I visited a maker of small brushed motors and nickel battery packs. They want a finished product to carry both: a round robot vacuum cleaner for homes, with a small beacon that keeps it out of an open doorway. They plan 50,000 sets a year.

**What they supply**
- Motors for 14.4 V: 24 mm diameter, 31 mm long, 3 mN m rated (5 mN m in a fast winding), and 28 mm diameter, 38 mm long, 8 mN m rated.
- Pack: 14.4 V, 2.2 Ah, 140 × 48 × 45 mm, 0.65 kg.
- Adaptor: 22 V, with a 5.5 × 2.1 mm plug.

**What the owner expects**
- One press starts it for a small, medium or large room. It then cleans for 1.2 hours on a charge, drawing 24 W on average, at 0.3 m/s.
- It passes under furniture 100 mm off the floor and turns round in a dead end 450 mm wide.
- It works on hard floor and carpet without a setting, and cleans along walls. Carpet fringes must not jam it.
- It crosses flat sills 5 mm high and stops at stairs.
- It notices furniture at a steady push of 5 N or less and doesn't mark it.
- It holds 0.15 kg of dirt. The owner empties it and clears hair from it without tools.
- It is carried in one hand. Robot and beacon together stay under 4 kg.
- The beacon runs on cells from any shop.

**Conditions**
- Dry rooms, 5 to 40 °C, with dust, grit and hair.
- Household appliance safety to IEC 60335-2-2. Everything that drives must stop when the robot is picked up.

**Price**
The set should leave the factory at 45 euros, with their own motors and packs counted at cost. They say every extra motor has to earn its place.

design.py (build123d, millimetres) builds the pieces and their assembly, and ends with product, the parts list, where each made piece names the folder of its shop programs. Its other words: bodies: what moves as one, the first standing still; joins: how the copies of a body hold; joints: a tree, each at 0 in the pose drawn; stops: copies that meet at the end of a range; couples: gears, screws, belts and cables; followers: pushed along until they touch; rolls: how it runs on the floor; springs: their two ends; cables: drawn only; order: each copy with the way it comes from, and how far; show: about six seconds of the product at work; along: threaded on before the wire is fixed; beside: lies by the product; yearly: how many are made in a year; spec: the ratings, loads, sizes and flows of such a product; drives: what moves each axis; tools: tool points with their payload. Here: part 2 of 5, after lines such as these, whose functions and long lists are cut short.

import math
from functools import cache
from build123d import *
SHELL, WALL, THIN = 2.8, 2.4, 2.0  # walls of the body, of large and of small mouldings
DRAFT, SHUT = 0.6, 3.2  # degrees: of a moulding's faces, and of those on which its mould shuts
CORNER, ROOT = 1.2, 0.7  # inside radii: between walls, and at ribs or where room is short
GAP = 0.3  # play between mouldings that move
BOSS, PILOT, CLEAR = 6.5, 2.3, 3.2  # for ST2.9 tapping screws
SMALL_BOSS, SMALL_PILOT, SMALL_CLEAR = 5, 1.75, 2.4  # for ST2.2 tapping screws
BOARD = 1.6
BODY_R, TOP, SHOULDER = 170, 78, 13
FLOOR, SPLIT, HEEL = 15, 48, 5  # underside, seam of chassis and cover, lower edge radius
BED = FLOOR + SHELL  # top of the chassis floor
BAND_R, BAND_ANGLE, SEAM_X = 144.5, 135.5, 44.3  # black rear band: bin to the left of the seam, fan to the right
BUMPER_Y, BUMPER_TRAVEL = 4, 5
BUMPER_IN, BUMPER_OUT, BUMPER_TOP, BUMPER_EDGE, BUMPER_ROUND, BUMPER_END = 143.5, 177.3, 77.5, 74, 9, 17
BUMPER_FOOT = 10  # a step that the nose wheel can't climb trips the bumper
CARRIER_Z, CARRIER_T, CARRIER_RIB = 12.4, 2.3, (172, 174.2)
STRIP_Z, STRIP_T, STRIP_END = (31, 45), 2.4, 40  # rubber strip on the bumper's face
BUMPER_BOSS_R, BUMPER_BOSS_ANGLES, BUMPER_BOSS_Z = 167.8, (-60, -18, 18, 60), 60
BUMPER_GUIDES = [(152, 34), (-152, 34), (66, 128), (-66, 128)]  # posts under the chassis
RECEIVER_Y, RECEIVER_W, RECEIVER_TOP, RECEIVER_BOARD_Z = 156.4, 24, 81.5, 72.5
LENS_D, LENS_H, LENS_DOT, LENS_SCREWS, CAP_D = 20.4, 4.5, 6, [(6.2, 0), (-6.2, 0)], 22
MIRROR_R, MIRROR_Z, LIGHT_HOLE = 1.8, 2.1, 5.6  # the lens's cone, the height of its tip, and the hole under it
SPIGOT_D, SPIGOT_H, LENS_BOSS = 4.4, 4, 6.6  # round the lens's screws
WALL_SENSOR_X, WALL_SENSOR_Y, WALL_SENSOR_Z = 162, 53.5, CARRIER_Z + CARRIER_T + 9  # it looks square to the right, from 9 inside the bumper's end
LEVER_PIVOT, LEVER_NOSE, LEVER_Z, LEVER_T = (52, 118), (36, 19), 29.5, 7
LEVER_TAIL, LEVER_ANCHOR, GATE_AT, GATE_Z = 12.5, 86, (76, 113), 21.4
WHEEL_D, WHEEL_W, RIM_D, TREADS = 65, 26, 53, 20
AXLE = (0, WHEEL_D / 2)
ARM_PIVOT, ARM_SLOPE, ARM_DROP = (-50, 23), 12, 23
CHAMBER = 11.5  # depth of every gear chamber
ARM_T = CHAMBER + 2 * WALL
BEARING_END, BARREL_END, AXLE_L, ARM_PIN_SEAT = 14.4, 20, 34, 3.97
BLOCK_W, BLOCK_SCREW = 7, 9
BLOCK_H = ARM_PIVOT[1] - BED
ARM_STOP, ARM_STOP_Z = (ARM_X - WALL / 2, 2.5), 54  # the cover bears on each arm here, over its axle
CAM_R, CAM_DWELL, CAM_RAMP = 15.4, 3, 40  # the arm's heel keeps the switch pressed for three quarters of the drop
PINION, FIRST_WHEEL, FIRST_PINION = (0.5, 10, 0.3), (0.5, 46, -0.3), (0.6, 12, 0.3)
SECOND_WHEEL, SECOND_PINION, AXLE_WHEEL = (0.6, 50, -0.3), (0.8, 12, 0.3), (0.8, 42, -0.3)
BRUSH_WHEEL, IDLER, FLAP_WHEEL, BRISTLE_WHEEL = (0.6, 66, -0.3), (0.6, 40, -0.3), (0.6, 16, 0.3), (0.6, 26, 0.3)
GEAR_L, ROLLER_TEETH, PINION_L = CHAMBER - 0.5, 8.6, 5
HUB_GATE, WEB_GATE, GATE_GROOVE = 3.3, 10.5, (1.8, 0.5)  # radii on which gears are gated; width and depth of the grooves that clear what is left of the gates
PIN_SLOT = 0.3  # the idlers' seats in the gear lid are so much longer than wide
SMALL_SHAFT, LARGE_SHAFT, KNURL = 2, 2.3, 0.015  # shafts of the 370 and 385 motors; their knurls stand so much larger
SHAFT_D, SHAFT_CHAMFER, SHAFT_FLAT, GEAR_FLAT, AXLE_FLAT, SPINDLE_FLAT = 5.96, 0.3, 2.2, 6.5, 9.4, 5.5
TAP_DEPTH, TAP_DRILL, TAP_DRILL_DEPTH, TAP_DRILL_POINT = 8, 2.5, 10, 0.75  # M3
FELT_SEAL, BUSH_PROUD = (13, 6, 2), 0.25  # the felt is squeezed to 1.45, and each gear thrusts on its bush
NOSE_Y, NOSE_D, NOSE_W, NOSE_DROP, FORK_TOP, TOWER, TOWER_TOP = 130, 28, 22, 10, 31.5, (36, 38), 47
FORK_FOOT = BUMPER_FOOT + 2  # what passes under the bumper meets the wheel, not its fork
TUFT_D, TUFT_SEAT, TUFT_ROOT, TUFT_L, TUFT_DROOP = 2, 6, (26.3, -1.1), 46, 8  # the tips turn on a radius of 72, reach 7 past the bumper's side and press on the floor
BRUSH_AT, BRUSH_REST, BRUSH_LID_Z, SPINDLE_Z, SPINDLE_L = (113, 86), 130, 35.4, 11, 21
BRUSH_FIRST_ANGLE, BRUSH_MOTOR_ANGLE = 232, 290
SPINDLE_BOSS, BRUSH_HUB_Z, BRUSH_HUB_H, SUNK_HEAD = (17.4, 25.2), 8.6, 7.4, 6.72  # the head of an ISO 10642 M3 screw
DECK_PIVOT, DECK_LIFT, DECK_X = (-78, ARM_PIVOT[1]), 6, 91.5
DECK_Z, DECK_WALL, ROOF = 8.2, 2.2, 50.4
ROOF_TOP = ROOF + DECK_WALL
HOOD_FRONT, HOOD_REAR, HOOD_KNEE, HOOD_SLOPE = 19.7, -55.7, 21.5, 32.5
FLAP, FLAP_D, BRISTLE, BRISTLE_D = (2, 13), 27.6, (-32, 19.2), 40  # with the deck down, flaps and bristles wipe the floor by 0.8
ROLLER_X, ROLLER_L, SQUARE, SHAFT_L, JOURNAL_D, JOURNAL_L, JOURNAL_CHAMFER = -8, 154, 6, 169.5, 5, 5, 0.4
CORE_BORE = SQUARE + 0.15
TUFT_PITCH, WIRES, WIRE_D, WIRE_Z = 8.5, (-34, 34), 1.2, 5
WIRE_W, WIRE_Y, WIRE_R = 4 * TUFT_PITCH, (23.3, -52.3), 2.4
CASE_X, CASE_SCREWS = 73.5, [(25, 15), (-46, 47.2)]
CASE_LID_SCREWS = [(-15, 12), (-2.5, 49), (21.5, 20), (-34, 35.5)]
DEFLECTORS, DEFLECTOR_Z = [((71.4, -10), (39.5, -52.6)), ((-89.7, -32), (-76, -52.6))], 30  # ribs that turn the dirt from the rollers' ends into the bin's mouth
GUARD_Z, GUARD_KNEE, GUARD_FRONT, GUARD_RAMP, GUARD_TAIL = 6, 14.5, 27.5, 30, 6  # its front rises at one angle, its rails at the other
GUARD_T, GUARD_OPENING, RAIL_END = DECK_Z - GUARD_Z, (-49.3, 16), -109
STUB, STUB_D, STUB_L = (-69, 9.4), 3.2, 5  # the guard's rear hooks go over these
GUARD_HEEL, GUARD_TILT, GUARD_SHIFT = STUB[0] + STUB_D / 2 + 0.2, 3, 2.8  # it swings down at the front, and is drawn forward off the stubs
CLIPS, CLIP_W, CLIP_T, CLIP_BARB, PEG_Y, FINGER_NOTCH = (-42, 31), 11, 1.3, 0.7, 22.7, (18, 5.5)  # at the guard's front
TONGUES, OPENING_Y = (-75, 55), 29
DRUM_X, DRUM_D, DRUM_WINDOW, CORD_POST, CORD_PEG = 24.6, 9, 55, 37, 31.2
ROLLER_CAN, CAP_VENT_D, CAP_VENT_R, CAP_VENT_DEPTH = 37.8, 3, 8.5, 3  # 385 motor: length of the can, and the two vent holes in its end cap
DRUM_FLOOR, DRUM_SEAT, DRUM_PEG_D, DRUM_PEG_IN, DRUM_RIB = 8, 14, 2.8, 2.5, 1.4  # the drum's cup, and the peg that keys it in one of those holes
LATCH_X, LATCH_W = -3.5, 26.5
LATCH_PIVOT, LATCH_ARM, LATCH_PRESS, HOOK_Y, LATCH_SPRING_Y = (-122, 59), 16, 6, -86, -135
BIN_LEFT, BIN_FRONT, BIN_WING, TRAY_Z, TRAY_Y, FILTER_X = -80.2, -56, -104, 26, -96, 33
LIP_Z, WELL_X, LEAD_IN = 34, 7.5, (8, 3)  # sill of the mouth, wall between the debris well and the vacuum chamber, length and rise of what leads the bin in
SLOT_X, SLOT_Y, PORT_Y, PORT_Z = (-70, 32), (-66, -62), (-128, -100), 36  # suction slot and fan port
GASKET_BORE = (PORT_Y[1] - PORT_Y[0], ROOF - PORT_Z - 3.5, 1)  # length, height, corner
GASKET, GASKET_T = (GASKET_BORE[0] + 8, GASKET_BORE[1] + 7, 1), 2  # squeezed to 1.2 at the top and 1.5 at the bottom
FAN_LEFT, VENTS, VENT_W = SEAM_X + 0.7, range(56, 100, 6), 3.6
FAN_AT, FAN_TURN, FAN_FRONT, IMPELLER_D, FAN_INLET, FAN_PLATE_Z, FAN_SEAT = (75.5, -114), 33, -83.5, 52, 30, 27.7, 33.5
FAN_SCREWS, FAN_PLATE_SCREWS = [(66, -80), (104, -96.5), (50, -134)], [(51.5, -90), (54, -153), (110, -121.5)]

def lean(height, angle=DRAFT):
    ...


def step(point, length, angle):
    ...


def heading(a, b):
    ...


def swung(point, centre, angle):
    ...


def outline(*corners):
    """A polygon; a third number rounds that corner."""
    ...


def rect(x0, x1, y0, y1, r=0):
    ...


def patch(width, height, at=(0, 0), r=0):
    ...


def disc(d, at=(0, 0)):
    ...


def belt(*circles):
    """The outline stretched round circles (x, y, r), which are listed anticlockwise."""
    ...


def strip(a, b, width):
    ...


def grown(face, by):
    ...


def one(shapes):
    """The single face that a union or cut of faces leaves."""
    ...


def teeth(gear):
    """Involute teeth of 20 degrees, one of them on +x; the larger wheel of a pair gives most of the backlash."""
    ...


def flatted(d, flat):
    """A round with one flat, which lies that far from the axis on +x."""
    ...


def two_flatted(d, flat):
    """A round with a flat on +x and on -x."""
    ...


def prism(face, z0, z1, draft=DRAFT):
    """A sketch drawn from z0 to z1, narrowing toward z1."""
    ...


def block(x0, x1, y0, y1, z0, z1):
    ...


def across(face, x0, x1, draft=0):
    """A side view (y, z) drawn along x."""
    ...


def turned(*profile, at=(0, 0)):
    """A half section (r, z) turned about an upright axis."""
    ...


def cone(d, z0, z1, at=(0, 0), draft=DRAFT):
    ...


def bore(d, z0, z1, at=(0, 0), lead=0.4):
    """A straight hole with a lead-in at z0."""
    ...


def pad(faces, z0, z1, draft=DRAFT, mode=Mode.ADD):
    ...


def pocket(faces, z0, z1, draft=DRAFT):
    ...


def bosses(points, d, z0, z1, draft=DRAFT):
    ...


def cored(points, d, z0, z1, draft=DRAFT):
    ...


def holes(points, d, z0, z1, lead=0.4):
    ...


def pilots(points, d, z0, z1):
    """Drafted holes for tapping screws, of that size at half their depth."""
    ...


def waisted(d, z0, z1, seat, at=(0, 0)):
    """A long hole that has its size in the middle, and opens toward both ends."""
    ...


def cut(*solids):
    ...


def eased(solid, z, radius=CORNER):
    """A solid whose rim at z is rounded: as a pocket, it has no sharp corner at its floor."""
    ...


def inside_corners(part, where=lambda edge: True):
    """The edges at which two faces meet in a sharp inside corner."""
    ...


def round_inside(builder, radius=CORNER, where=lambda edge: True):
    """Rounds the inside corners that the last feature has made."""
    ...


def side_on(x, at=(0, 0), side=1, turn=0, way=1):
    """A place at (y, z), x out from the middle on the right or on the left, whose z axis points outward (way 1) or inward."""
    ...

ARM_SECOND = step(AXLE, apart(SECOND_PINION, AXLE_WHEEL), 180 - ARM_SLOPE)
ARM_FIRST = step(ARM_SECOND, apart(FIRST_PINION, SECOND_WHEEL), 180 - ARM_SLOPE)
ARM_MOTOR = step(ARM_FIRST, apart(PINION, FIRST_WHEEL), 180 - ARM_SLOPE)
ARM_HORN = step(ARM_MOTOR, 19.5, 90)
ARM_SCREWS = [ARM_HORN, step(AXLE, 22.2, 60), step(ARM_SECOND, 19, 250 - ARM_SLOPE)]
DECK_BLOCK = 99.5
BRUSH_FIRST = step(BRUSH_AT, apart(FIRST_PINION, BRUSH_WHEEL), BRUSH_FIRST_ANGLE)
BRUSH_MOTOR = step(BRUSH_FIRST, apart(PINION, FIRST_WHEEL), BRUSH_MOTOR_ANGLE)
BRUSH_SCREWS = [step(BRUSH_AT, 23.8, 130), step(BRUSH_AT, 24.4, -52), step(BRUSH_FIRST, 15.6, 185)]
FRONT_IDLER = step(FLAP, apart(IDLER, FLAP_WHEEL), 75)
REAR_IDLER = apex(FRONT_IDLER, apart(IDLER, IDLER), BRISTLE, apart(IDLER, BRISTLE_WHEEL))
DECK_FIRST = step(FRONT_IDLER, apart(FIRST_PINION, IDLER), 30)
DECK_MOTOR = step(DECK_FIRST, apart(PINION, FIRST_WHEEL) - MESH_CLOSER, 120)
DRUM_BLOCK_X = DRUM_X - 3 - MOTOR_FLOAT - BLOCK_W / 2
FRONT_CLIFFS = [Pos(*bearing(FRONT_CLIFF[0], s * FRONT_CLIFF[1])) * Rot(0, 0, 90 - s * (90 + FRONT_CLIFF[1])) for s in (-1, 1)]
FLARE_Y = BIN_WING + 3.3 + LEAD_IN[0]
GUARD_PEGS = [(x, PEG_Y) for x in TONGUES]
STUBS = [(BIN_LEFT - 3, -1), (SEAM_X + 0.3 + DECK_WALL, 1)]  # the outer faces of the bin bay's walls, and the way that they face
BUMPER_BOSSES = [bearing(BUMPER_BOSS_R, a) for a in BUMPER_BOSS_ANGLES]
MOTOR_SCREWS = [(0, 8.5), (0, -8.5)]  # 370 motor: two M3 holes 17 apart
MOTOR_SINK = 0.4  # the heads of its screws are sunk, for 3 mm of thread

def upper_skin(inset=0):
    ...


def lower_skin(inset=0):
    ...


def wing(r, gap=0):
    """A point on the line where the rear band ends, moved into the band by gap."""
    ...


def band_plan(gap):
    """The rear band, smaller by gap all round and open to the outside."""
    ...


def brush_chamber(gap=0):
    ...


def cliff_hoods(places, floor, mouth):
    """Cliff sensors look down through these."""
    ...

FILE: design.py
# ---------------------------------------------------------------- bumper


@cache
def bumper_skin(inset=0):
    r, edge = BUMPER_OUT - inset, BUMPER_EDGE - inset
    rise = (BUMPER_TOP - BUMPER_EDGE) / (BUMPER_OUT - BUMPER_IN)
    crown = edge + rise * (r - 130)
    drum = turned((0, BUMPER_FOOT), (r + lean(edge - BUMPER_FOOT, 0.8), BUMPER_FOOT), (r, edge, BUMPER_ROUND - inset), (130, crown), (0, crown))
    end = BUMPER_END + inset
    return drum & across(outline((end - 0.7, BUMPER_FOOT - 1), (200, BUMPER_FOOT - 1), (200, 90), (end + 17.5, 90), (end, 55, 12)), -200, 200)


def receiver_plan(gap=0):
    half = RECEIVER_W / 2 + gap
    return outline((-half, 142 - gap, 2), (half, 142 - gap, 2), (half, RECEIVER_Y + half, half), (-half, RECEIVER_Y + half, half))


def body_clearance():
    """Where the bumper's ends pass the body's shoulder; it widens downward, as the mould shuts on it."""
    right = [(BODY_R + 1.1 + lean(67 - BUMPER_FOOT, SHUT), BUMPER_FOOT), (BODY_R + 1.1, 67), (168.5, 71.2), (164, 73.4)]
    return (Location(Plane.XZ) * prism(outline(*right, *[(-x, z) for x, z in right[::-1]]), 0, -BUMPER_END - 18, 0)) & cone(2 * (BUMPER_OUT - SHELL + 0.6), BUMPER_FOOT, BUMPER_TOP, draft=1.5)


def wall_sensor_window():
    return prism(patch(24, 8.6, (WALL_SENSOR_X + 10, WALL_SENSOR_Y)), BUMPER_FOOT, WALL_SENSOR_Z + 6, SHUT)


def make_bumper():
    receiver_screws = [(x, RECEIVER_Y) for x, _ in LENS_SCREWS]
    with BuildPart() as bumper:
        add(bumper_skin() - bumper_skin(SHELL))
        pocket(one(disc(2 * BUMPER_IN) + outline((-139, 36), (-151, 23), (151, 23), (139, 36))), 90, 60, 0)
        cored([(0, 0)], 2 * BUMPER_IN + 4.4, BUMPER_TOP + 1, BUMPER_TOP - 0.9, 10)  # step along the inner edge
        cut(body_clearance())
        pad(receiver_plan(), BUMPER_EDGE - 1.5, RECEIVER_TOP)
        pocket(receiver_plan(-THIN), BUMPER_EDGE - 4, RECEIVER_TOP - THIN)
        pad([strip((x, y), (x + math.copysign(1.5, x), y), LENS_BOSS) for x, y in receiver_screws], RECEIVER_TOP - THIN, RECEIVER_BOARD_Z + BOARD)
        holes(receiver_screws, SMALL_CLEAR, RECEIVER_BOARD_Z + BOARD, RECEIVER_TOP, 0)
        cored(receiver_screws, SPIGOT_D + 0.2, RECEIVER_TOP, RECEIVER_TOP - SPIGOT_H - 0.1)
        holes([(0, RECEIVER_Y)], LIGHT_HOLE, RECEIVER_TOP, RECEIVER_TOP - THIN, 0)
        bosses(BUMPER_BOSSES, BOSS, BUMPER_EDGE - 1, BUMPER_BOSS_Z)
        pilots(BUMPER_BOSSES, PILOT, BUMPER_BOSS_Z, BUMPER_EDGE - 2)
        cut(wall_sensor_window())
    return bumper.part


def make_bumper_strip():
    """Spares the furniture."""
    (z0, z1), face = STRIP_Z, lambda z: BUMPER_OUT + lean(BUMPER_EDGE - z, 0.8)
    with BuildPart() as rubber:
        add(turned((face(z0), z0), (face(z0) + STRIP_T, z0), (face(z1) + STRIP_T, z1, 1.2), (face(z1), z1)))
        pocket(rect(-200, 200, -200, STRIP_END), z1, z0, 0)
    return rubber.part


def make_bumper_carrier():
    """Slides under the chassis on four posts, takes the levers' push and carries the front cliff sensors and the wall sensor."""
    top, guides = CARRIER_Z + CARRIER_T, [(x, y - BUMPER_Y) for x, y in BUMPER_GUIDES]
    push_x, push_y = LEVER_PIVOT[0] + LEVER_NOSE[0], LEVER_PIVOT[1] + LEVER_NOSE[1] + 3 - BUMPER_Y
    with BuildPart() as carrier:
        with BuildSketch(Plane.XY.offset(CARRIER_Z)):
            Circle(BUMPER_OUT - SHELL + 0.6)
            Circle(152, mode=Mode.SUBTRACT)
            add([strip((x, y), (x, y + 12), 18) for x, y in guides])
            add(rect(-200, 200, BUMPER_END + 3.5, 200), mode=Mode.INTERSECT)
            for (x, y), width in zip(guides, (BOSS + 0.5, BOSS + 0.5, BOSS + 3.2, BOSS + 3.2)):
                add(strip((x, y + (width - BOSS) / 2), (x, y + BUMPER_TRAVEL - (width - BOSS) / 2), width), mode=Mode.SUBTRACT)
        extrude(amount=CARRIER_T)
        pad(one((disc(2 * CARRIER_RIB[1]) - disc(2 * CARRIER_RIB[0])) & rect(-200, 200, WALL_SENSOR_Y + 11, 200)), top, top + 7.5)
        round_inside(carrier, CORNER, lambda edge: edge.length > 200 and edge.radius < CARRIER_RIB[0] + 1)
        bosses(BUMPER_BOSSES, 11.4, top, BUMPER_BOSS_Z)  # the bumper is screwed to these from below
        cored(BUMPER_BOSSES, 7.4, CARRIER_Z, BUMPER_BOSS_Z - WALL)
        holes(BUMPER_BOSSES, CLEAR, BUMPER_BOSS_Z - WALL, BUMPER_BOSS_Z, 0)
        pad([outline(*[(s * (push_x + x), push_y + y) for x, y in ((-6, -0.15), (4, -0.15), (4, 2.2), (-3.8, 2.2), (-3.8, 7), (-6, 7))]) for s in (1, -1)], top, LEVER_Z + LEVER_T / 2)
        round_inside(carrier, ROOT)
        pad([patch(2, 12, (s * (push_x - 4.9), push_y + 10.5)) for s in (1, -1)], top, top + 7)  # ties them to the rib
        cliff_hoods(FRONT_CLIFFS, top, CARRIER_Z)
        slot = (WALL_SENSOR_X - BOARD / 2, WALL_SENSOR_Y)
        pad([patch(BOARD + 3.6, 2.8, (slot[0], slot[1] + s * 6)) for s in (1, -1)], top, WALL_SENSOR_Z)
        pocket(patch(BOARD + GAP, 11 + GAP, slot), WALL_SENSOR_Z, top)  # the wall sensor's board stands in this
    return carrier.part


def make_bump_lever():
    """The same on both sides, turned over."""
    half = LEVER_T / 2
    flag = [(23.5, 13), (23.5, -3.2), (25.1, -3.2), (25.1, 14)]
    with BuildPart() as lever:
        for z in (half, -half):
            bosses([(0, 0)], 10.4, 0, z)
            pad([strip((0, 0), (LEVER_NOSE[0], LEVER_NOSE[1] + 1.5), 3), outline(*flag)], 0, z)
        pad(strip((0, 0), (0, -LEVER_TAIL), 6), -1.2, 1.2, 0)
        holes([(0, -LEVER_TAIL)], 2.2, 1.2, -1.2, 0)  # the spring hooks in here
        holes([(0, 0)], 6.25, half, -half, 0)
    return lever.part


def make_round_lens():
    """All-round infrared lens: the cone in its middle lies wholly below the cap and above the screws, and turns light between the rim and the axis."""
    r, stub, top = LENS_D / 2, LENS_DOT / 2 - 0.06, LENS_H + THIN
    with BuildPart() as lens:
        add(turned((0, 1), (r - 1.5, 1), (r - 1.5, 0), (r, 0), (r - 0.1, LENS_H), (stub, LENS_H), (stub, top), (MIRROR_R + 0.05, top), (MIRROR_R, MIRROR_Z + MIRROR_R), (0, MIRROR_Z)))
        bosses(LENS_SCREWS, SMALL_BOSS + 0.6, 1, 0, 0)
        bosses(LENS_SCREWS, SPIGOT_D, 0, -SPIGOT_H)
        pilots(LENS_SCREWS, SMALL_PILOT, -SPIGOT_H, 1.2)
    return lens.part


def make_lens_cap():
    with BuildPart() as cap:
        with BuildSketch():
            Circle(CAP_D / 2)
            Circle(LENS_DOT / 2, mode=Mode.SUBTRACT)
        extrude(amount=THIN)
        fillet(cap.faces().sort_by(Axis.Z)[-1].outer_wire().edges(), 0.8)
    return cap.part


# ---------------------------------------------------------------- gears


def gate_grooves(points, r, z, way):
    """Rings in a wall, in which the stub of a gear's gate runs free."""
    half, floor = GATE_GROOVE[0] / 2, z + way * GATE_GROOVE[1]
    cut(*[turned((r - half, z), (r - half + 0.2, floor), (r + half - 0.2, floor), (r + half, z), at=at) for at in points])


def make_first_gear():
    with BuildPart() as gear:
        pad(teeth(FIRST_WHEEL), GAP, GAP + 4, 0)
        pad(teeth(FIRST_PINION), GAP + 4, GEAR_L, 0)
        cut(turned((4.2, GAP), (4.2, GAP + 2.2), (9, GAP + 2.2), (9, GAP)))
        bosses([(0, 0)], 8.4, GAP, 0, 0)
        holes([(0, 0)], 2.15, 0, GEAR_L, 0.3)
    return gear.part


def make_second_gear():
    with BuildPart() as gear:
        pad(teeth(SECOND_WHEEL), GAP, GAP + 4, 0)
        pad(teeth(SECOND_PINION), GAP + 4, GEAR_L, 0)
        cut(turned((3.2, GAP), (3.2, GAP + 2.2), (12.2, GAP + 2.2), (12.2, GAP)))
        bosses([(0, 0)], 5, GAP, 0, 0)
        holes([(0, 0)], 2.15, 0, GEAR_L, 0.3)
    return gear.part


def output_gear(size, width):
    """A wheel that is pressed on the knurl and flat of a 6 mm shaft."""
    rim = size[0] * (size[1] / 2 + size[2] - 1.25) - 2
    with BuildPart() as gear:
        pad(teeth(size), 0, width, 0)
        cut(turned((5.2, width), (5.3, 2), (rim - 0.1, 2), (rim, width)))
        bosses([(0, 0)], 10.4, width, 6.5, 0)
        pocket(flatted(5.9, 2.16), 0, 6.5, 0)
    return gear.part


def make_axle_gear():
    return output_gear(AXLE_WHEEL, 6)


def make_brush_gear():
    return output_gear(BRUSH_WHEEL, 4)


def make_idler():
    with BuildPart() as gear:
        pad(teeth(IDLER), GAP, GAP + 4, 0)
        cut(turned((2.7, GAP + 4), (2.7, GAP + 2), (9.3, GAP + 2), (9.3, GAP + 4)))
        bosses([(0, 0)], 5.4, GAP + 4, GEAR_L)
        bosses([(0, 0)], 8.4, GAP, 0, 0)
        holes([(0, 0)], 2.15, 0, GEAR_L, 0.3)
    return gear.part


def roller_gear(size, neck):
    """Runs in the gear case and its lid; its socket takes the 6 mm square of a roller's shaft, and flares so that the roller can be tilted out."""
    face, root = WALL + CHAMBER - GAP, size[0] * (size[1] / 2 + size[2] - 1.25)
    with BuildPart() as gear:
        add(turned((0, 0), (5.6, 0), (5.9, 0.3), (5.9, WALL + GAP), (6.7, WALL + GAP), *neck, (0, ROLLER_TEETH)))
        pad(teeth(size), ROLLER_TEETH, face, 0)
        if root > 6:
            cut(turned((2.9, face), (2.95, ROLLER_TEETH + 0.2), (root - 1.95, ROLLER_TEETH + 0.2), (root - 1.9, face)))
        bosses([(0, 0)], 5.8, face, ARM_T, 0)
        pocket(patch(SQUARE + 0.72, SQUARE + 0.72), 0, 4.3, 4)
        cored([(0, 0)], 5.4, 4.3, 6.8)
        cored([(0, 0)], 3.1, ARM_T, 6.8)
    return gear.part


def make_flap_gear():
    return roller_gear(FLAP_WHEEL, [(6.65, WALL + 1.8), (5.9, WALL + 1.8), (5.85, ROLLER_TEETH)])


def make_bristle_gear():
    return roller_gear(BRISTLE_WHEEL, [(6.8, ROLLER_TEETH)])


def pinion(shaft):
    with BuildPart() as gear:
        pad(teeth(PINION), 0, PINION_L, 0)
        holes([(0, 0)], shaft, 0, PINION_L, 0)
    return gear.part


def make_motor_pinion():
    return pinion(SMALL_SHAFT)


def make_roller_pinion():
    return pinion(LARGE_SHAFT)


def flatted_shaft(length, hub_flat):
    """The gear's end, at z = 0, is knurled; the hub's end has two flats, and is tapped."""
    thread_end, drill_end = length - TAP_DEPTH, length - TAP_DRILL_DEPTH
    with BuildPart() as shaft:
        with BuildSketch():
            Circle(SHAFT_D / 2)
        extrude(amount=length)
        chamfer(shaft.edges().filter_by(GeomType.CIRCLE), SHAFT_CHAMFER)
        pocket(rect(SHAFT_FLAT, 4, -4, 4), 0, GEAR_FLAT, 0)
        pocket([rect(s * SHAFT_FLAT, s * 4, -4, 4) for s in (1, -1)], length, length - hub_flat, 0)
        cut(turned((0, length), (1.5, length), (1.5, thread_end), (TAP_DRILL / 2, thread_end), (TAP_DRILL / 2, drill_end), (0, drill_end - TAP_DRILL_POINT)))  # M3
    return shaft.part


def hub_socket():
    """The mouth of a hub's hole for such a shaft; its draft takes up the play as the screw draws the hub on."""
    return two_flatted(SHAFT_D + 0.1, SHAFT_FLAT + 0.05)


def make_wheel_axle():
    return flatted_shaft(AXLE_L, AXLE_FLAT)


def make_brush_spindle():
    return flatted_shaft(SPINDLE_L, SPINDLE_FLAT)


def make_felt_seal():
    with BuildPart() as felt:
        with BuildSketch():
            Circle(FELT_SEAL[0] / 2)
            Circle(FELT_SEAL[1] / 2, mode=Mode.SUBTRACT)
        extrude(amount=FELT_SEAL[2])
    return felt.part


# ---------------------------------------------------------------- wheel arms; x runs forward, y up, z outward


def arm_plan(gap=0):
    return belt((*ARM_MOTOR, 12.2 + gap), (*AXLE, 18.6 + gap))


def arm_plate():
    ears = [disc(SMALL_BOSS + 1, at) for at in ARM_SCREWS[1:]]
    return one(arm_plan(THIN).fuse(*ears, belt((*ARM_HORN, 4.5), (*ARM_MOTOR, 9))).clean())


def motor_screws(at, angle):
    return [step(at, y, angle + 90) for _, y in MOTOR_SCREWS]


def motor_holes(at, angle, face, heads):
    """For a 370 motor's boss and screws, through a wall from the motor's face to the side of the heads."""
    holes([at], 6.5, face, heads, 0)
    holes(motor_screws(at, angle), CLEAR, face, heads, 0)
    holes(motor_screws(at, angle), 6, heads, heads + math.copysign(MOTOR_SINK, face - heads), 0)


def make_right_arm():
    (y, z), inside = ARM_PIVOT, -WALL - CHAMBER
    toe = swung((y + 13, BED), ARM_PIVOT, ARM_DROP)
    crest, sole = step(ARM_PIVOT, CAM_R, 180 + CAM_DWELL), BED + 0.25
    foot = crest[0] + lean(crest[1] - sole, CAM_DWELL + CAM_RAMP)
    with BuildPart() as arm:
        pad([arm_plate(), belt((*ARM_PIVOT, 4.4), (*ARM_MOTOR, 12)), rect(-14, 10, 48, ARM_STOP_Z)], 0, -WALL)
        pad(arm_plan(THIN), 0, inside)
        bosses(ARM_SCREWS, SMALL_BOSS + 0.4, -WALL, inside)
        cut(eased(prism(arm_plan(), inside, -WALL), -WALL))
        pilots(ARM_SCREWS, SMALL_PILOT, inside, -WALL)
        bosses([AXLE], 14.7, 0, BEARING_END, 1)
        round_inside(arm)
        for mouth, way, deep in ((BEARING_END, -1, 6), (-WALL, 1, 6 - BUSH_PROUD)):  # seats of the bushes, which hub and gear shut in
            cut(turned((0, mouth), (5.3, mouth), (5.02, mouth + 0.4 * way), (4.96, mouth + 4 * way), (4.96, mouth + deep * way), (0, mouth + deep * way), at=AXLE))
        cored([AXLE], 8.6, BEARING_END - 6, 6 - BUSH_PROUD - WALL, 1)
        bosses([ARM_PIVOT], 8.8, 0, BARREL_END)
        pad(outline((y, z + 1.5), (y - CAM_R, z + 1.5), crest, (foot, sole), (foot + 3.2, sole), (crest[0] + 3.2, z - 1), (y, z - 1)), 0, BARREL_END)  # heel: cam of the drop switch
        pad(outline((y, z - 1.3), toe, (toe[0], toe[1] + 2.6), (y, z + 1.3)), 0, BARREL_END)  # toe: lower stop
        holes([ARM_PIVOT], ARM_PIN_SEAT, -WALL, BARREL_END)  # reamed
        holes([ARM_FIRST, ARM_SECOND], 1.97, -WALL, 0, 0.3)
        gate_grooves([ARM_FIRST, ARM_SECOND], HUB_GATE, -WALL, 1)
        gate_grooves([AXLE], WEB_GATE, -WALL, 1)
        motor_holes(ARM_MOTOR, -ARM_SLOPE, 0, -WALL)
        holes(motor_screws(ARM_MOTOR, -ARM_SLOPE), 6, -WALL, -WALL - CORNER, 0)  # their heads clear the chamber's corner
    return arm.part


def make_left_arm():
    with BuildPart() as arm:
        add(make_right_arm())
        mirror(about=Plane.XY, mode=Mode.REPLACE)
    return arm.part


def make_arm_lid():
    with BuildPart() as lid:
        pad(arm_plate(), -WALL / 2, WALL / 2, 0)
        holes(ARM_SCREWS, SMALL_CLEAR, WALL / 2, -WALL / 2, 0)
        holes([ARM_FIRST, ARM_SECOND], 2.05, WALL / 2, -WALL / 2, 0)
    return lid.part


def make_pivot_block():
    """Bears a 4 mm pin along x; one screw from below holds it and a peg sets it straight."""
    with BuildPart() as bearing_block:
        pad(patch(BLOCK_W, 9), -BLOCK_H, 3.9)
        add(across(outline((-4, -10), (4, -10), (3.85, 3.9, 3.8), (-3.85, 3.9, 3.8)), -10, 10), mode=Mode.INTERSECT)
        pad(rect(-1.1, 1.1, -BLOCK_SCREW, -3), -BLOCK_H, 0)
        bosses([(0, -BLOCK_SCREW)], BOSS, -BLOCK_H, 3.9)
        bosses([(0, 0)], 2.4, -BLOCK_H, -BLOCK_H - 1.8, 0)
        pilots([(0, -BLOCK_SCREW)], PILOT, -BLOCK_H, 3.9)
        cut(side_on(0) * bore(4.2, BLOCK_W / 2, -BLOCK_W / 2, lead=0))
    return bearing_block.part


def make_wheel_hub():
    """z = 0 at the inner edge of the rim."""
    r, seat, mouth = RIM_D / 2, WHEEL_W - WALL, BEARING_END + 0.4
    with BuildPart() as hub:
        add(turned((r - 2.5, 0), (r + 1.5, 0), (r + 1.5, 1.5), (r + 0.3, 1.5), (r, WHEEL_W, 1), (0, WHEEL_W), (0, mouth), (5.2, mouth), (5.3, seat), (r - 2.8, seat, 1)))
        with PolarLocations(0, 6):
            pad(rect(4.5, r - 1.5, -0.8, 0.8), seat, seat - 5)  # spokes
        pocket(hub_socket(), mouth, seat + 0.2)  # it narrows to 0.09 under the axle
        cut(turned((0, mouth), (3.3, mouth), (2, mouth + 0.6), (0, mouth + 0.6)))
        cored([(0, 0)], CLEAR + 0.1, WHEEL_W, seat, 1)
    return hub.part


def make_tyre():
    r, half = WHEEL_D / 2, (WHEEL_W + 1.5) / 2
    with BuildPart() as tyre:
        add(turned((RIM_D / 2 - 0.35, 1.5), (r, 1.5, 1), (r, WHEEL_W, 1), (RIM_D / 2 - 0.65, WHEEL_W)))  # stretched 2.5 % over the rim
        for z, turn in ((1.5, 0), (WHEEL_W, 180 / TREADS)):
            with PolarLocations(0, TREADS, turn + 90 / TREADS):
                pocket(rect(r - 1.8, r + 1, -1.6, 1.6), z, half)  # staggered tread
    return tyre.part


# ---------------------------------------------------------------- nose wheel and side brush


def make_nose_fork():
    """A hood that slides in the chassis tower; the origin is on the floor under the wheel."""
    axle, half = NOSE_D / 2, (TOWER[0] - 4.9) / 2
    with BuildPart() as fork:
        add(eased(prism(patch(2 * half, TOWER[1] - 4.9, r=3.8), FORK_FOOT, FORK_TOP), FORK_TOP, CORNER + THIN))
        add(across(one(disc(9, (0, axle)) & rect(-9, 9, 0, FORK_FOOT)), -half, half))  # cheeks round the pin
        cut(eased(prism(patch(NOSE_W + 3.6, NOSE_D + 1.6, r=2), axle - 4.5, FORK_TOP - 2.2), FORK_TOP - 2.2))
        bosses([(0, 0)], 8.2, FORK_TOP, FORK_TOP + 6.5)
        holes([(0, 0)], 3.95, FORK_TOP + 6.5, FORK_TOP - 2.2)
        cut(side_on(0, (0, axle)) * bore(2.97, 20, -20, lead=0))
    return fork.part


def make_nose_wheel():
    r, half = NOSE_D / 2, NOSE_W / 2
    with BuildPart() as wheel:
        with BuildSketch(Plane.XZ):
            with BuildLine():
                ThreePointArc((r - 1.5, -half), (r, 0), (r - 1.5, half))
                Polyline((r - 1.5, half), (r - 3, half), (r - 3.15, 1), (3.8, 1), (3.6, half + 1.4), (0, half + 1.4),
                         (0, -half - 1.4), (3.6, -half - 1.4), (3.8, -1), (r - 3.15, -1), (r - 3, -half), (r - 1.5, -half))
            make_face()
        revolve(axis=Axis.Z)
        round_inside(wheel)
        cut(waisted(3.15, -half - 1.4, half + 1.4, 5))
    return wheel.part


def make_stem_cap():
    """Ends the nose wheel's drop; its cone works the drop switch."""
    with BuildPart() as cap:
        add(turned((1.975, 0), (3.5, 0), (5.9, 5.6), (5.9, 7.5), (1.975, 7.5)))
    return cap.part


def make_brush_drive_lid():
    with BuildPart() as lid:
        pad([brush_chamber(THIN)] + [disc(SMALL_BOSS + 1, at) for at in BRUSH_SCREWS], 0, WALL, 0)
        holes(BRUSH_SCREWS, SMALL_CLEAR, WALL, 0, 0)
        holes([BRUSH_FIRST], 2.05, 0, WALL, 0.3)
        gate_grooves([BRUSH_FIRST], HUB_GATE, 0, 1)
        motor_holes(BRUSH_MOTOR, BRUSH_MOTOR_ANGLE, WALL, 0)
    return lid.part


def tuft_place():
    return Pos(TUFT_ROOT[0], 0, TUFT_ROOT[1]) * Rot(0, 90 + TUFT_DROOP, 0)


def brush_hub_blank():
    with BuildPart() as hub:
        bosses([(0, 0)], 11, 0, BRUSH_HUB_H)
        with PolarLocations(0, 4):
            pad(rect(4.5, 7, -0.9, 0.9), 0, 2.4, 0)  # fins key it in the soft ring
    return hub.part


def make_brush_hub():
    """The stiff core of the side brush, on its underside."""
    top, web, r = BRUSH_HUB_H, SPINDLE_Z - BRUSH_HUB_Z, SUNK_HEAD / 2
    with BuildPart() as hub:
        add(brush_hub_blank())
        pocket(hub_socket(), top, web)  # the flats key it, so that its screw carries no torque
        cut(turned((0, top), (3.4, top), (2, top - 0.5), (0, top - 0.5)))
        cut(turned((0, 0), (r, 0), (CLEAR / 2, r - CLEAR / 2), (CLEAR / 2, web), (0, web)))  # countersunk
    return hub.part


def side_brush_blank():
    """A soft ring with two arms, flush with the hub's underside."""
    arm = outline((6, 0), (15, 0), (26, -3.1), (32, -4), (32, 0), (26, 0.6), (15, 2.8), (6, 2.8))
    with BuildPart() as brush:
        bosses([(0, 0)], 17.2, 0, 3.6)
        with PolarLocations(0, 2):
            add(Location(Plane.XZ) * prism(arm, -2, 2, 0))
    return brush.part


def make_side_brush():
    with BuildPart() as brush:
        add(side_brush_blank())
        cut(brush_hub_blank())
        cut(*[Rot(0, 0, angle) * tuft_place() * bore(TUFT_D, TUFT_SEAT, 0, lead=0) for angle in (0, 180)])
    return brush.part




def under_hood(wall):
    """All that lies below the sloping front of the hood."""
    knee = HOOD_FRONT - DECK_WALL, HOOD_KNEE + wall / math.cos(math.radians(HOOD_SLOPE))
    return across(outline(step(knee, 20, -HOOD_SLOPE), step(knee, 80, 180 - HOOD_SLOPE), (-200, 70), (-200, 0), (40, 0)), -120, 120)


def under_guard(above=0):
    """All that lies below the guard's underside, or below a face that far above it."""
    knee, heel = (GUARD_KNEE - lean(above, GUARD_RAMP / 2), GUARD_Z + above), (GUARD_HEEL, GUARD_Z + above)
    front, rear = step(knee, 40, GUARD_RAMP), step(heel, 70, 180 - GUARD_TAIL)
    return across(outline(rear, heel, knee, front, (front[0], 0), (rear[0], 0)), -200, 200)

def deck_chamfer():
    """The deck's front lies on the guard's ramp."""
    return under_guard(GUARD_T) & prism(rect(-180, 180, 0, GUARD_FRONT + 1.5), GUARD_Z, BED, SHUT)


def flare(y):
    """How far the bin bay's left wall has opened."""
    return (FLARE_Y - y) * LEAD_IN[1] / LEAD_IN[0]


def deck_room(wall=0):
    """Brush chamber and bin bay, open below and to the rear."""
    left, right, front, rear = DECK_WALL - DECK_X - wall, CASE_X - GAP - DECK_WALL + wall, HOOD_FRONT - DECK_WALL + wall, HOOD_REAR + DECK_WALL - wall
    bay_left, bay_right = BIN_LEFT - 0.8 - wall, SEAM_X + 0.3 + wall
    plan = outline((right, front), (left, front), (left, rear), (bay_left, rear), (bay_left, FLARE_Y - 0.4), (bay_left - flare(-120), -120), (bay_right, -120), (bay_right, rear), (right, rear))
    return prism(plan, DECK_Z, ROOF + wall) & under_hood(wall)


def deck_box(wall=0):
    """The room beside the bin, in front of the fan."""
    return prism(rect(SEAM_X + 0.3 + DECK_WALL - wall, DECK_X - DECK_WALL + wall, -120, HOOD_REAR + wall), DECK_Z, ROOF + wall)


def behind_deck():
    """Under the roof's overhang, where the bin and the fan housing hang."""
    left, middle, right = BIN_WING + 5, FAN_FRONT + 2.7, FAN_FRONT + 1.8
    return prism(outline((-200, left), (0, left), (0, middle), (80, middle), (80, right), (200, right), (200, -200), (-200, -200)), DECK_Z, ROOF, SHUT)


def fan_plan(gap=0):
    """Outline of the fan housing, before the round of the body cuts it."""
    return grown(outline((FAN_LEFT, FAN_FRONT), (FAN_LEFT, -190), wing(230, 0.5), wing(151, 0.5), (99, -93), (88, FAN_FRONT)), gap)


def fan_band(inset=0):
    return upper_skin(inset) & prism(one(band_plan(0.5 + inset) & rect(FAN_LEFT + inset, 200, -260, 0)), SPLIT, TOP + 1)


def fan_motor_room():
    return cone(26.3, SPLIT, TOP - WALL, FAN_AT, SHUT)


def deck_pin_bosses():
    return [side_on(0, DECK_PIVOT, s) * cone(8.4, x, DECK_BLOCK - BLOCK_W / 2 - GAP, draft=0) for s, x in ((1, DECK_X - 1.5), (-1, 1.8 - BIN_LEFT))]


def pedestal(gap=0, corner=0):
    return rect(DRUM_BLOCK_X - 5.6 - gap, DRUM_BLOCK_X + 5.6 + gap, DECK_MOTOR[0] - 14.6 - gap, HOOD_FRONT - 0.6 + gap, corner)


def bush_wedge():
    """Thickens the left wall round the slots for the rollers' bushes, so that the mould shuts on a slope there."""
    return prism(rect(-DECK_X - 0.8, 2 - DECK_X, BRISTLE[0] - 8, FLAP[0] + 8), DECK_Z, BRISTLE[1] + 9, SHUT)


def shaft_slots():
    return [prism(rect(CASE_X - 3, CASE_X - GAP, y - 4.8, y + 4.8), z + 4.8, DECK_Z, -SHUT) for y, z in (FLAP, BRISTLE)]


def deck_walls():
    plan = outline((CASE_X - GAP, HOOD_FRONT), (-DECK_X, HOOD_FRONT), (-DECK_X, HOOD_REAR), (BIN_LEFT - 3, HOOD_REAR), (BIN_LEFT - 3, FLARE_Y), (BIN_LEFT - 3 - flare(BIN_WING + 2), BIN_WING + 2),
                   (SEAM_X, BIN_WING + 2), (SEAM_X, FAN_FRONT - 1.4), (DECK_X, FAN_FRONT - 1.4), (DECK_X, HOOD_REAR + DECK_WALL), (CASE_X - GAP, HOOD_REAR + DECK_WALL))
    return prism(plan, DECK_Z, ROOF_TOP)


def stub_window():
    """The mould reaches down to the right stub through this."""
    wall = STUBS[1][0]
    return prism(patch(2 * STUB_L + 2, STUB_D + 2, (wall, STUB[0])), DECK_Z, ROOF_TOP, -SHUT) & prism(rect(wall - 0.6, 100, -100, 0), ROOF_TOP, DECK_Z)


def roof_chamfer():
    """Leads the bin in under the roof."""
    r = BAND_R - 0.75
    return turned((r - 4, ROOF), (r, ROOF), (r, ROOF + 1.2)) & block(BIN_LEFT - 4, SEAM_X + 0.5, -200, 0, 0, TOP)


def over_bin(edge):
    x, y, _ = edge.center()
    return BIN_LEFT - 2 < x < SEAM_X + 1 and y < HOOD_REAR


def make_deck():
    y, z = LATCH_PIVOT
    seat = DECK_MOTOR[1] - BLOCK_H
    with BuildPart() as deck:
        add(deck_walls() & under_hood(DECK_WALL))
        pad(pedestal(), HOOD_KNEE, seat)  # for the block that bears the cord drum
        cut(deck_room(), deck_box(), behind_deck())
        fillet(inside_corners(deck.part, lambda edge: edge.length > 20 and not over_bin(edge)), CORNER)
        fillet(inside_corners(deck.part, lambda edge: edge.length > 20 and over_bin(edge)), ROOT)
        cut(eased(prism(pedestal(-1.9, 1.1), HOOD_KNEE - 3, seat - DECK_WALL), seat - DECK_WALL, ROOT))
        holes([(DRUM_BLOCK_X, DECK_MOTOR[0] - BLOCK_SCREW)], CLEAR, seat, seat - DECK_WALL, 0)
        holes([(DRUM_BLOCK_X, DECK_MOTOR[0])], 2.6, seat, seat - DECK_WALL, 0)
        add([(prism(strip(*ends, 1.7), ROOF + 1, DEFLECTOR_Z) & under_hood(1)) - across(disc(BRISTLE_D + 2.4, BRISTLE), -100, 100) for ends in DEFLECTORS])
        round_inside(deck, ROOT, lambda edge: edge.center().X > 0)

        roof = rect(BIN_LEFT - 2.5, SEAM_X + 2, -200, FAN_FRONT + 2) & disc(2 * BAND_R - 1.5)
        fan_roof = fan_plan() & disc(2 * BAND_R + 3)
        pad([one(roof), one(fan_roof), disc(9, FAN_SCREWS[1]), rect(SEAM_X, 88, FAN_FRONT - 1, FAN_FRONT + 2)], ROOF, ROOF_TOP, 0)
        cut(roof_chamfer())
        pad([one(one(fan_roof) - fan_plan(-THIN))] + [disc(7, at) for at in FAN_SCREWS], SPLIT, ROOF, 0)  # rim that meets the fan housing
        add(fan_band() - fan_band(WALL))
        round_inside(deck, CORNER, lambda edge: edge.bounding_box().max.Z > ROOF_TOP + 1)
        add(cone(30.2, TOP - 1, SPLIT, FAN_AT) & fan_band(1))
        cut(fan_motor_room())
        holes(FAN_SCREWS, CLEAR, ROOF_TOP, SPLIT, 0)

        pad([patch(2.6, 9, (LATCH_X + s * (LATCH_ARM / 2 + 1.6), y)) for s in (1, -1)], ROOF_TOP, z + 4)  # lugs of the latch
        cut(side_on(LATCH_X, LATCH_PIVOT) * bore(2.97, 13, -13, lead=0))
        pocket(rect(LATCH_X - LATCH_ARM / 2 - 0.6, LATCH_X + LATCH_ARM / 2 + 0.6, HOOK_Y - 6.5, HOOK_Y + 1.6), ROOF_TOP, ROOF, 0)
        bosses([(LATCH_X, LATCH_SPRING_Y)], 3.6, ROOF_TOP, ROOF_TOP + 2, 0)

        add(deck_pin_bosses())
        cut(*[side_on(0, DECK_PIVOT, s) * bore(3.95, DECK_BLOCK - BLOCK_W / 2 - GAP, x) for s, x in ((1, DECK_X - 3), (-1, DECK_X - 5))])
        bosses(GUARD_PEGS, BOSS + 0.7, BED, DECK_Z)
        cut(deck_chamfer())
        (y0, z0), (y1, z1) = CASE_SCREWS
        pad(rect(CASE_X - 10, CASE_X, HOOD_FRONT - 1, y0 + 3.2), z0 - 3.2, z0 + 3.2)  # lugs for the gear case's screws
        pad(rect(CASE_X - 10, CASE_X, y1 - 3.2, y1 + 3.2), ROOF + 1, z1 - 3.2)
        cut(*[side_on(0, at) * bore(PILOT, CASE_X, CASE_X - 8.8) for at in CASE_SCREWS])

        add(bush_wedge())
        for y, z in (FLAP, BRISTLE):
            pocket(patch(5, 9.8, (0.6 - DECK_X, y)), DECK_Z, z + 4.8)
        cut(*shaft_slots())
        pad([rect(x - 5, x + 5, HOOD_FRONT - 1, OPENING_Y + 5) for x in TONGUES], BED, BED + WALL, 0)  # the deck rests on these
        cored(GUARD_PEGS, 3.2, DECK_Z, BED)
        cut(stub_window())
        stub = one(disc(STUB_D, STUB) & rect(-200, 0, STUB[1], TOP)) + rect(STUB[0] - STUB_D / 2, STUB[0] + STUB_D / 2, DECK_Z, STUB[1])
        add([across(one(stub), x - s, x + s * STUB_L) for x, s in STUBS])
    return deck.part


def case_plan(gap=0):
    return belt((*FLAP, 7.1 + gap), (*DECK_FIRST, 12.6 + gap), (*DECK_MOTOR, 6 + gap), (*REAR_IDLER, 13.2 + gap), (*BRISTLE, 9.4 + gap))


def case_plate():
    return one(case_plan(THIN).fuse(*[disc(SMALL_BOSS + 1, at) for at in CASE_LID_SCREWS]).clean())


def make_gear_case():
    """x runs forward, y up, z to the right."""
    top = WALL + CHAMBER
    with BuildPart() as case:
        pad([case_plate(), belt((*CASE_SCREWS[0], 3.4), (14, 22, 7)), belt((*CASE_SCREWS[1], 4), (-24, 34, 10))], 0, WALL, 1)
        pad(case_plan(THIN), 0, top, 1)
        cut(eased(prism(case_plan(), top, WALL, 0.8), WALL, ROOT))
        bosses(CASE_LID_SCREWS, SMALL_BOSS + 0.2, WALL, top)
        pilots(CASE_LID_SCREWS, SMALL_PILOT, top, WALL)
        holes([FLAP, BRISTLE], 12.05, WALL, 0)
        holes([DECK_MOTOR], 10.1, 0, WALL, 0)  # the motor's own boss rocks in this, and bears over its whole length
        holes([DECK_FIRST, FRONT_IDLER, REAR_IDLER], 1.96, WALL, 0, 0.3)
        gate_grooves([DECK_FIRST], HUB_GATE, WALL, -1)
        holes(CASE_SCREWS, CLEAR, WALL, 0, 0)
    return case.part


def make_gear_lid():
    with BuildPart() as lid:
        pad(case_plate(), 0, WALL, 0)
        holes(CASE_LID_SCREWS, SMALL_CLEAR, WALL, 0, 0)
        holes([FLAP, BRISTLE], 6.05, 0, WALL)
        holes([DECK_FIRST], 2.05, 0, WALL, 0.3)
        for at in (FRONT_IDLER, REAR_IDLER):  # one round seat places the lid; these slots point at it, and take up the scatter of the two mouldings
            ends = [step(at, s * PIN_SLOT / 2, heading(at, DECK_FIRST)) for s in (1, -1)]
            pocket(strip(*ends, 2.05), 0, WALL, 0)
            pocket(strip(*ends, 2.65), 0, 0.3, 45)
        gate_grooves([FRONT_IDLER, REAR_IDLER], HUB_GATE, 0, 1)
    return lid.part


def drum_window():
    """The motor's leads leave here, and are knotted behind it; it swings as far below level as it stands above."""
    return Rot(0, 0, DRUM_WINDOW) * prism(rect(10.3, 16, -1.8, 1.8), 6, 13, SHUT)


def make_cord_drum():
    """Pressed and keyed on the roller motor's tail: when the brushes drag, the motor's body turns and winds the deck up. z = 0 at the journal's shoulder."""
    angle, r, tip = DRUM_WINDOW + 180, DRUM_PEG_D / 2, DRUM_SEAT + DRUM_PEG_IN
    with BuildPart() as drum:
        add(turned((0, 0), (DRUM_D / 2 - 0.07, 0), (DRUM_D / 2, 6), (15, 6), (15.15, 19.4), (13.28, 19.4), (13.22, DRUM_SEAT), (12.5, DRUM_SEAT), (12.4, DRUM_FLOOR, CORNER), (0, DRUM_FLOOR)))
        add(turned((0, DRUM_FLOOR), (r, DRUM_FLOOR), (r - lean(tip - DRUM_FLOOR), tip - 0.4), (r - 0.5, tip), (0, tip), at=step((0, 0), CAP_VENT_R, angle)))  # carries the torque, as the cup lets go of a warm motor
        pad(Rot(0, 0, angle) * rect(CAP_VENT_R, 13, -DRUM_RIB / 2, DRUM_RIB / 2), DRUM_FLOOR, DRUM_SEAT - 0.5)  # ties the peg to the wall
        holes([(0, 0)], 3.95, 0, DRUM_FLOOR)
        cut(drum_window())
        holes([(-6, 0)], 1.5, DRUM_FLOOR, 6, 0)  # the cord is knotted behind this
    return drum.part


def make_cord_arm():
    """Holds the upper end of the deck's cord; x = 0 over the drum."""
    with BuildPart() as arm:
        pad([strip((0, DECK_MOTOR[0] - 4), (0, CORD_POST), 5.2), strip((0, CORD_PEG + 1.5), (0, CORD_POST), 8)], 0, 3, 0)
        holes([(0, CORD_POST)], CLEAR, 3, 0, 0)
        holes([(0, CORD_PEG)], 2.4, 0, 3, 0.3)
        holes([(0, DECK_MOTOR[0] + DRUM_D / 2 + 0.4)], 1.5, 3, 0, 0)  # the cord is knotted over this
    return arm.part


def make_roller_shaft():
    """z = 0 at the journal's end."""
    with BuildPart() as shaft:
        with BuildSketch(Plane.XY.offset(JOURNAL_L)):
            Rectangle(SQUARE, SQUARE)
        extrude(amount=SHAFT_L - JOURNAL_L)
        add(turned((0, 0), (JOURNAL_D / 2 - JOURNAL_CHAMFER, 0), (JOURNAL_D / 2, JOURNAL_CHAMFER), (JOURNAL_D / 2, JOURNAL_L), (0, JOURNAL_L)))
    return shaft.part


def make_roller_bush():
    with BuildPart() as bush:
        pad(patch(9.4, 9.4), 0, 2.9, 0)
        pad(patch(13, 9.4), 2.9, 4.7, 0)
        holes([(0, 0)], 5.2, 4.7, 0)
    return bush.part


def make_flap_roller():
    """Moulded on its shaft, along x; notches clear the guard wires."""
    half = ROLLER_L / 2
    with BuildPart() as roller:
        with BuildSketch(Plane.YZ):
            Circle(5.6)
            with PolarLocations(0, 4):
                add(outline((5, -0.9), (FLAP_D / 2, -0.5), (FLAP_D / 2, 0.5), (5, 0.9)))
            Rectangle(SQUARE, SQUARE, mode=Mode.SUBTRACT)
        extrude(amount=half, both=True)
        cut(*[side_on(x + s * WIRE_W / 2) * turned((6, -1.8), (FLAP_D / 2 + 1, -2.1), (FLAP_D / 2 + 1, 2.1), (6, 1.8)) for x in WIRES for s in (1, -1)])
    return roller.part


def bristle_core_section():
    quarter = [(8, -3.4), (8, -1.5), (5, -1.5), (5, 1.5), (8, 1.5), (8, 3.4)]
    return [swung(p, (0, 0), 90 * k) for k in range(4) for p in quarter]


def make_bristle_core():
    """An extruded section with four grooves for strip brushes."""
    with BuildPart() as core:
        with BuildSketch():
            add(outline(*bristle_core_section()))
            Rectangle(CORE_BORE, CORE_BORE, mode=Mode.SUBTRACT)
        extrude(amount=ROLLER_L / 2, both=True)
    return core.part


def ramp_z(y):
    """Height of the underside of the guard's ramp."""
    return GUARD_Z + lean(y - GUARD_KNEE, GUARD_RAMP)


def clip_shape(x, *profile):
    return across(outline(*profile), x - CLIP_W, x + CLIP_W) & prism(patch(CLIP_W, 30, (x, HOOD_FRONT)), GUARD_Z, 30, SHUT)


def clip_face():
    """The face of a clip toward the deck, from below its root to the tip of its barb, whose back lies at 45 degrees on the hood's knee."""
    y = HOOD_FRONT - lean(HOOD_KNEE - DECK_Z)
    z = HOOD_KNEE + DECK_WALL / math.cos(math.radians(HOOD_SLOPE)) - lean(y - HOOD_FRONT + DECK_WALL, HOOD_SLOPE)
    return [(y + 0.5, GUARD_Z), (y + GAP, z - GAP), (y - CLIP_BARB, z + CLIP_BARB)]


def guard_clip(x):
    """A lead-in of 30 degrees; the pair holds about 25 N, and lets go when a finger pulls at the notch."""
    root, throat, (y, z) = clip_face()
    return clip_shape(x, root, throat, (y, z), (y + 0.05, z + 0.5), (throat[0] + 0.2, z + 2.5), (throat[0] + CLIP_T - 0.1, z + 2.5), (root[0] + CLIP_T + 0.1, GUARD_Z))


def clip_notch(x):
    """The mould reaches up to the clip's barb through this."""
    face = clip_face()
    rear, top = GUARD_KNEE + 0.2, face[-1][1]
    return clip_shape(x, *face, (rear + lean(top - GUARD_Z, SHUT), top), (rear, GUARD_Z))


def hook_sides(x, side, rear=-100):
    return prism(rect(x + side * 0.4, x + side * (STUB_L + 0.6), rear, 0), GUARD_Z, FLOOR, SHUT)


def guard_hook(x, side):
    """Open to the rear; it goes over a stub of the deck."""
    top, tip = STUB[1] + STUB_D / 2 + 0.05, STUB[0] - 0.9
    profile = outline((GUARD_HEEL, DECK_Z), (GUARD_HEEL, top), (tip + 0.5, top), (tip, top + 0.5), (tip, top + 2.2), (GUARD_HEEL + 2.6, top + 2.2, 1), (GUARD_HEEL + 2.7, DECK_Z))
    return across(profile, x - 2 * STUB_L, x + 2 * STUB_L) & hook_sides(x, side)


def make_brush_guard():
    """Closes the deck from below, keeps the rollers' bushes in and carries the bin on two rails. It hooks in at the rear and clips on at the front, and its ramp rides over sills."""
    left, right, back, rail_top = BIN_LEFT - 0.4, SEAM_X - 0.1, BIN_FRONT - 0.3, FLOOR - 0.05
    wires = [ROLLER_X + x for x in WIRES]
    tips = [(x + s * WIRE_W / 2, WIRE_Y[0]) for x in wires for s in (1, -1)]
    with BuildPart() as guard:
        with BuildSketch(Plane.XY.offset(GUARD_Z)):
            add(outline((CASE_X - GAP, HOOD_FRONT), (61, HOOD_FRONT), (61, GUARD_FRONT, 3), (-DECK_X, GUARD_FRONT, 3), (-DECK_X, GUARD_HEEL, 2), (left, GUARD_HEEL), (left, RAIL_END), (left + 6.4, RAIL_END), (left + 6.4, back),
                        (right - 6.4, back), (right - 6.4, RAIL_END), (right, RAIL_END), (right, GUARD_HEEL), (55, GUARD_HEEL, 2), (63, HOOD_REAR), (CASE_X - GAP, HOOD_REAR)))
            add(rect(ROLLER_X - ROLLER_L / 2 - 1, ROLLER_X + ROLLER_L / 2 + 0.6, *GUARD_OPENING, 1), mode=Mode.SUBTRACT)
            add(patch(FINGER_NOTCH[0], 2 * FINGER_NOTCH[1], (ROLLER_X, GUARD_FRONT), 4), mode=Mode.SUBTRACT)
        extrude(amount=BED - GUARD_Z)
        add(under_guard(GUARD_T), mode=Mode.INTERSECT)
        pad(rect(BIN_LEFT - 0.2, SEAM_X - 0.3, back, BIN_FRONT + 2.2), DECK_Z, TRAY_Z)  # the bin stops against this
        rail = across(outline((0, 0), (0, rail_top), (RAIL_END + LEAD_IN[0], rail_top), (RAIL_END, rail_top - LEAD_IN[1]), (RAIL_END, 0)), -100, 100)
        add([prism(rect(x - 1, x + 1, RAIL_END + 3, BIN_FRONT), DECK_Z, FLOOR) & rail for x in (left + 4.4, right - 3.6)])
        pad(rect(0.3 - DECK_X, 2.2 - DECK_X, BRISTLE[0] - 2.4, BRISTLE[0] + 1.4), DECK_Z, BRISTLE[1] - 4.8)  # holds up the bristle roller's bush
        add([guard_hook(*stub) for stub in STUBS])
        cut(*[clip_notch(x) for x in CLIPS])
        add([guard_clip(x) for x in CLIPS])
        bosses(GUARD_PEGS, 3.1, ramp_z(PEG_Y) + 1, BED - 1.4, 6)
        bosses(tips, 4.6, DECK_Z, BED)
        cut(under_guard())
        cored(tips, 2.6, GUARD_Z, ramp_z(WIRE_Y[0]) + 1)
        holes(tips, WIRE_D + 0.1, GUARD_Z, BED, 0)
        pocket([patch(WIRE_W + 1.6, 2.3, (x, WIRE_Y[1] + 0.35)) for x in wires], GUARD_Z, DECK_Z, 0)
    return guard.part


def wire_path():
    """It follows the guard's ramp, so that a sill slides under it."""
    (front, rear), knee = WIRE_Y, GUARD_KNEE + lean(GUARD_Z - WIRE_Z, GUARD_RAMP / 2)
    half = [(WIRE_W / 2, y, z) for y, z in ((front, BED - 0.5), (front, WIRE_Z + lean(front - knee, GUARD_RAMP)), (knee, WIRE_Z), (rear, WIRE_Z), (rear, 12))]
    return half + [(-x, y, z) for x, y, z in half[::-1]]


def make_wire_guard():
    with BuildPart() as wire:
        with BuildLine() as path:
            FilletPolyline(*wire_path(), radius=WIRE_R)
        with BuildSketch(Plane(wire_path()[0], z_dir=(0, 0, -1))):
            Circle(WIRE_D / 2)
        sweep(path=path.line)
    return wire.part


# ---------------------------------------------------------------- fan


def fan_tub(inset=0):
    return lower_skin(inset) & prism(fan_plan(-inset), SPLIT, FLOOR - 1)


def fan_port():
    return prism(rect(SEAM_X - 1, SEAM_X + 4, *PORT_Y), SPLIT, PORT_Z, SHUT)


def fan_vents():
    return [block(x - VENT_W / 2, x + VENT_W / 2, -175, -130, BED + 2.6, FAN_PLATE_Z - 1) for x in VENTS]


def make_fan_housing():
    floor = FLOOR + THIN
    with BuildPart() as housing:
        add(fan_tub() - fan_tub(THIN))
        round_inside(housing)
        cut(fan_port(), *fan_vents())
        pad(strip(step(FAN_AT, IMPELLER_D / 2 + 2.5, 225), (SEAM_X + 2, -140), 2), floor, FAN_PLATE_Z)  # tongue of the scroll
        bosses(FAN_PLATE_SCREWS, SMALL_BOSS + 0.4, floor, FAN_PLATE_Z)
        pilots(FAN_PLATE_SCREWS, SMALL_PILOT, FAN_PLATE_Z, floor + 1)
        bosses(FAN_SCREWS[:2], BOSS + 2, SPLIT, SPLIT - 9)
        bosses(FAN_SCREWS[2:], 8, floor, SPLIT)
        cored(FAN_SCREWS[2:], 4, FLOOR, SPLIT - 9)
        pilots(FAN_SCREWS, PILOT, SPLIT, SPLIT - 9)
    return housing.part


def make_fan_plate():
    """Covers the scroll; the motor stands on three legs over its inlet."""
    top = FAN_PLATE_Z + THIN
    with BuildPart() as plate:
        with BuildSketch(Plane.XY.offset(FAN_PLATE_Z)) as plan:
            add(fan_plan(-THIN - 0.4))
            Circle(BODY_R - THIN - 0.6, mode=Mode.INTERSECT)
            fillet(plan.vertices(), CORNER)
            with Locations(FAN_SCREWS[2]):
                Circle(4.2, mode=Mode.SUBTRACT)
        extrude(amount=THIN)
        bosses([FAN_AT], 25, FAN_SEAT, FAN_SEAT + WALL, 0)
        for angle in (0, 120, 240):
            leg = Pos(*FAN_AT) * Rot(0, 0, angle)
            pad(leg * rect(14, 17.3, -3, 3), top, FAN_SEAT + WALL)
            pad(leg * rect(11, 16, -2.9, 2.9), FAN_SEAT, FAN_SEAT + WALL, 0)
        cored([FAN_AT], FAN_INLET, FAN_PLATE_Z, FAN_SEAT, SHUT)
        motor_holes(FAN_AT, FAN_TURN - 90, FAN_SEAT + WALL, FAN_SEAT)
        holes(FAN_PLATE_SCREWS, SMALL_CLEAR, top, FAN_PLATE_Z, 0)
    return plate.part


def make_impeller():
    r = IMPELLER_D / 2
    with BuildPart() as impeller:
        add(turned((0, 0), (r, 0), (r - 0.05, 1.4), (3.2, 1.4, 2), (2.8, 13), (0, 13)))
        with BuildSketch() as blade:
            with BuildLine():
                ThreePointArc(step((0, 0), 11, 0), step((0, 0), 18.5, -26), step((0, 0), r - 0.8, -42))
            trace(line_width=1.4)
        with PolarLocations(0, 9):
            pad(one(blade.sketch), 1.4, 9, 1.2)  # curved backward
        holes([(0, 0)], 1.97, 13, 6, 0.3)
        cored([(0, 0)], 2.5, 0, 6)
    return impeller.part


def make_port_gasket():
    with BuildPart() as gasket:
        with BuildSketch():
            RectangleRounded(*GASKET)
            RectangleRounded(*GASKET_BORE, mode=Mode.SUBTRACT)
        extrude(amount=GASKET_T)
    return gasket.part


# ---------------------------------------------------------------- bin and latch


def bin_plan(gap=0, corner=3.5):
    """Its round front corners lead it into its bay and past the gasket."""
    (x0, y0), (x1, y1) = wing(BAND_R + 2, 0.5), wing(230, 0.5)
    return grown(outline((SEAM_X - 0.5, BIN_FRONT, corner), (BIN_LEFT, BIN_FRONT, corner), (BIN_LEFT, y0, CORNER), (-x0, y0), (-x1, y1), (-x1, -200), (SEAM_X - 0.5, -200)), gap)


def bin_tub(inset=0):
    return lower_skin(inset) & prism(bin_plan(-inset, max(3.5, inset + 1.7)), SPLIT, FLOOR - 1)


def bin_band(inset=0):
    return upper_skin(inset) & prism(one(band_plan(0.5 + inset) & rect(-200, SEAM_X - 0.5 - inset, -260, 0)), SPLIT, TOP + 1)


def bin_notches():
    """The mouth behind the rollers and the port to the fan."""
    return [prism(rect(BIN_LEFT + 4, SEAM_X - 4.5, BIN_FRONT - 4, BIN_FRONT + 1), SPLIT, LIP_Z, SHUT), prism(rect(SEAM_X - 4, SEAM_X + 1, *PORT_Y), SPLIT, PORT_Z, SHUT)]
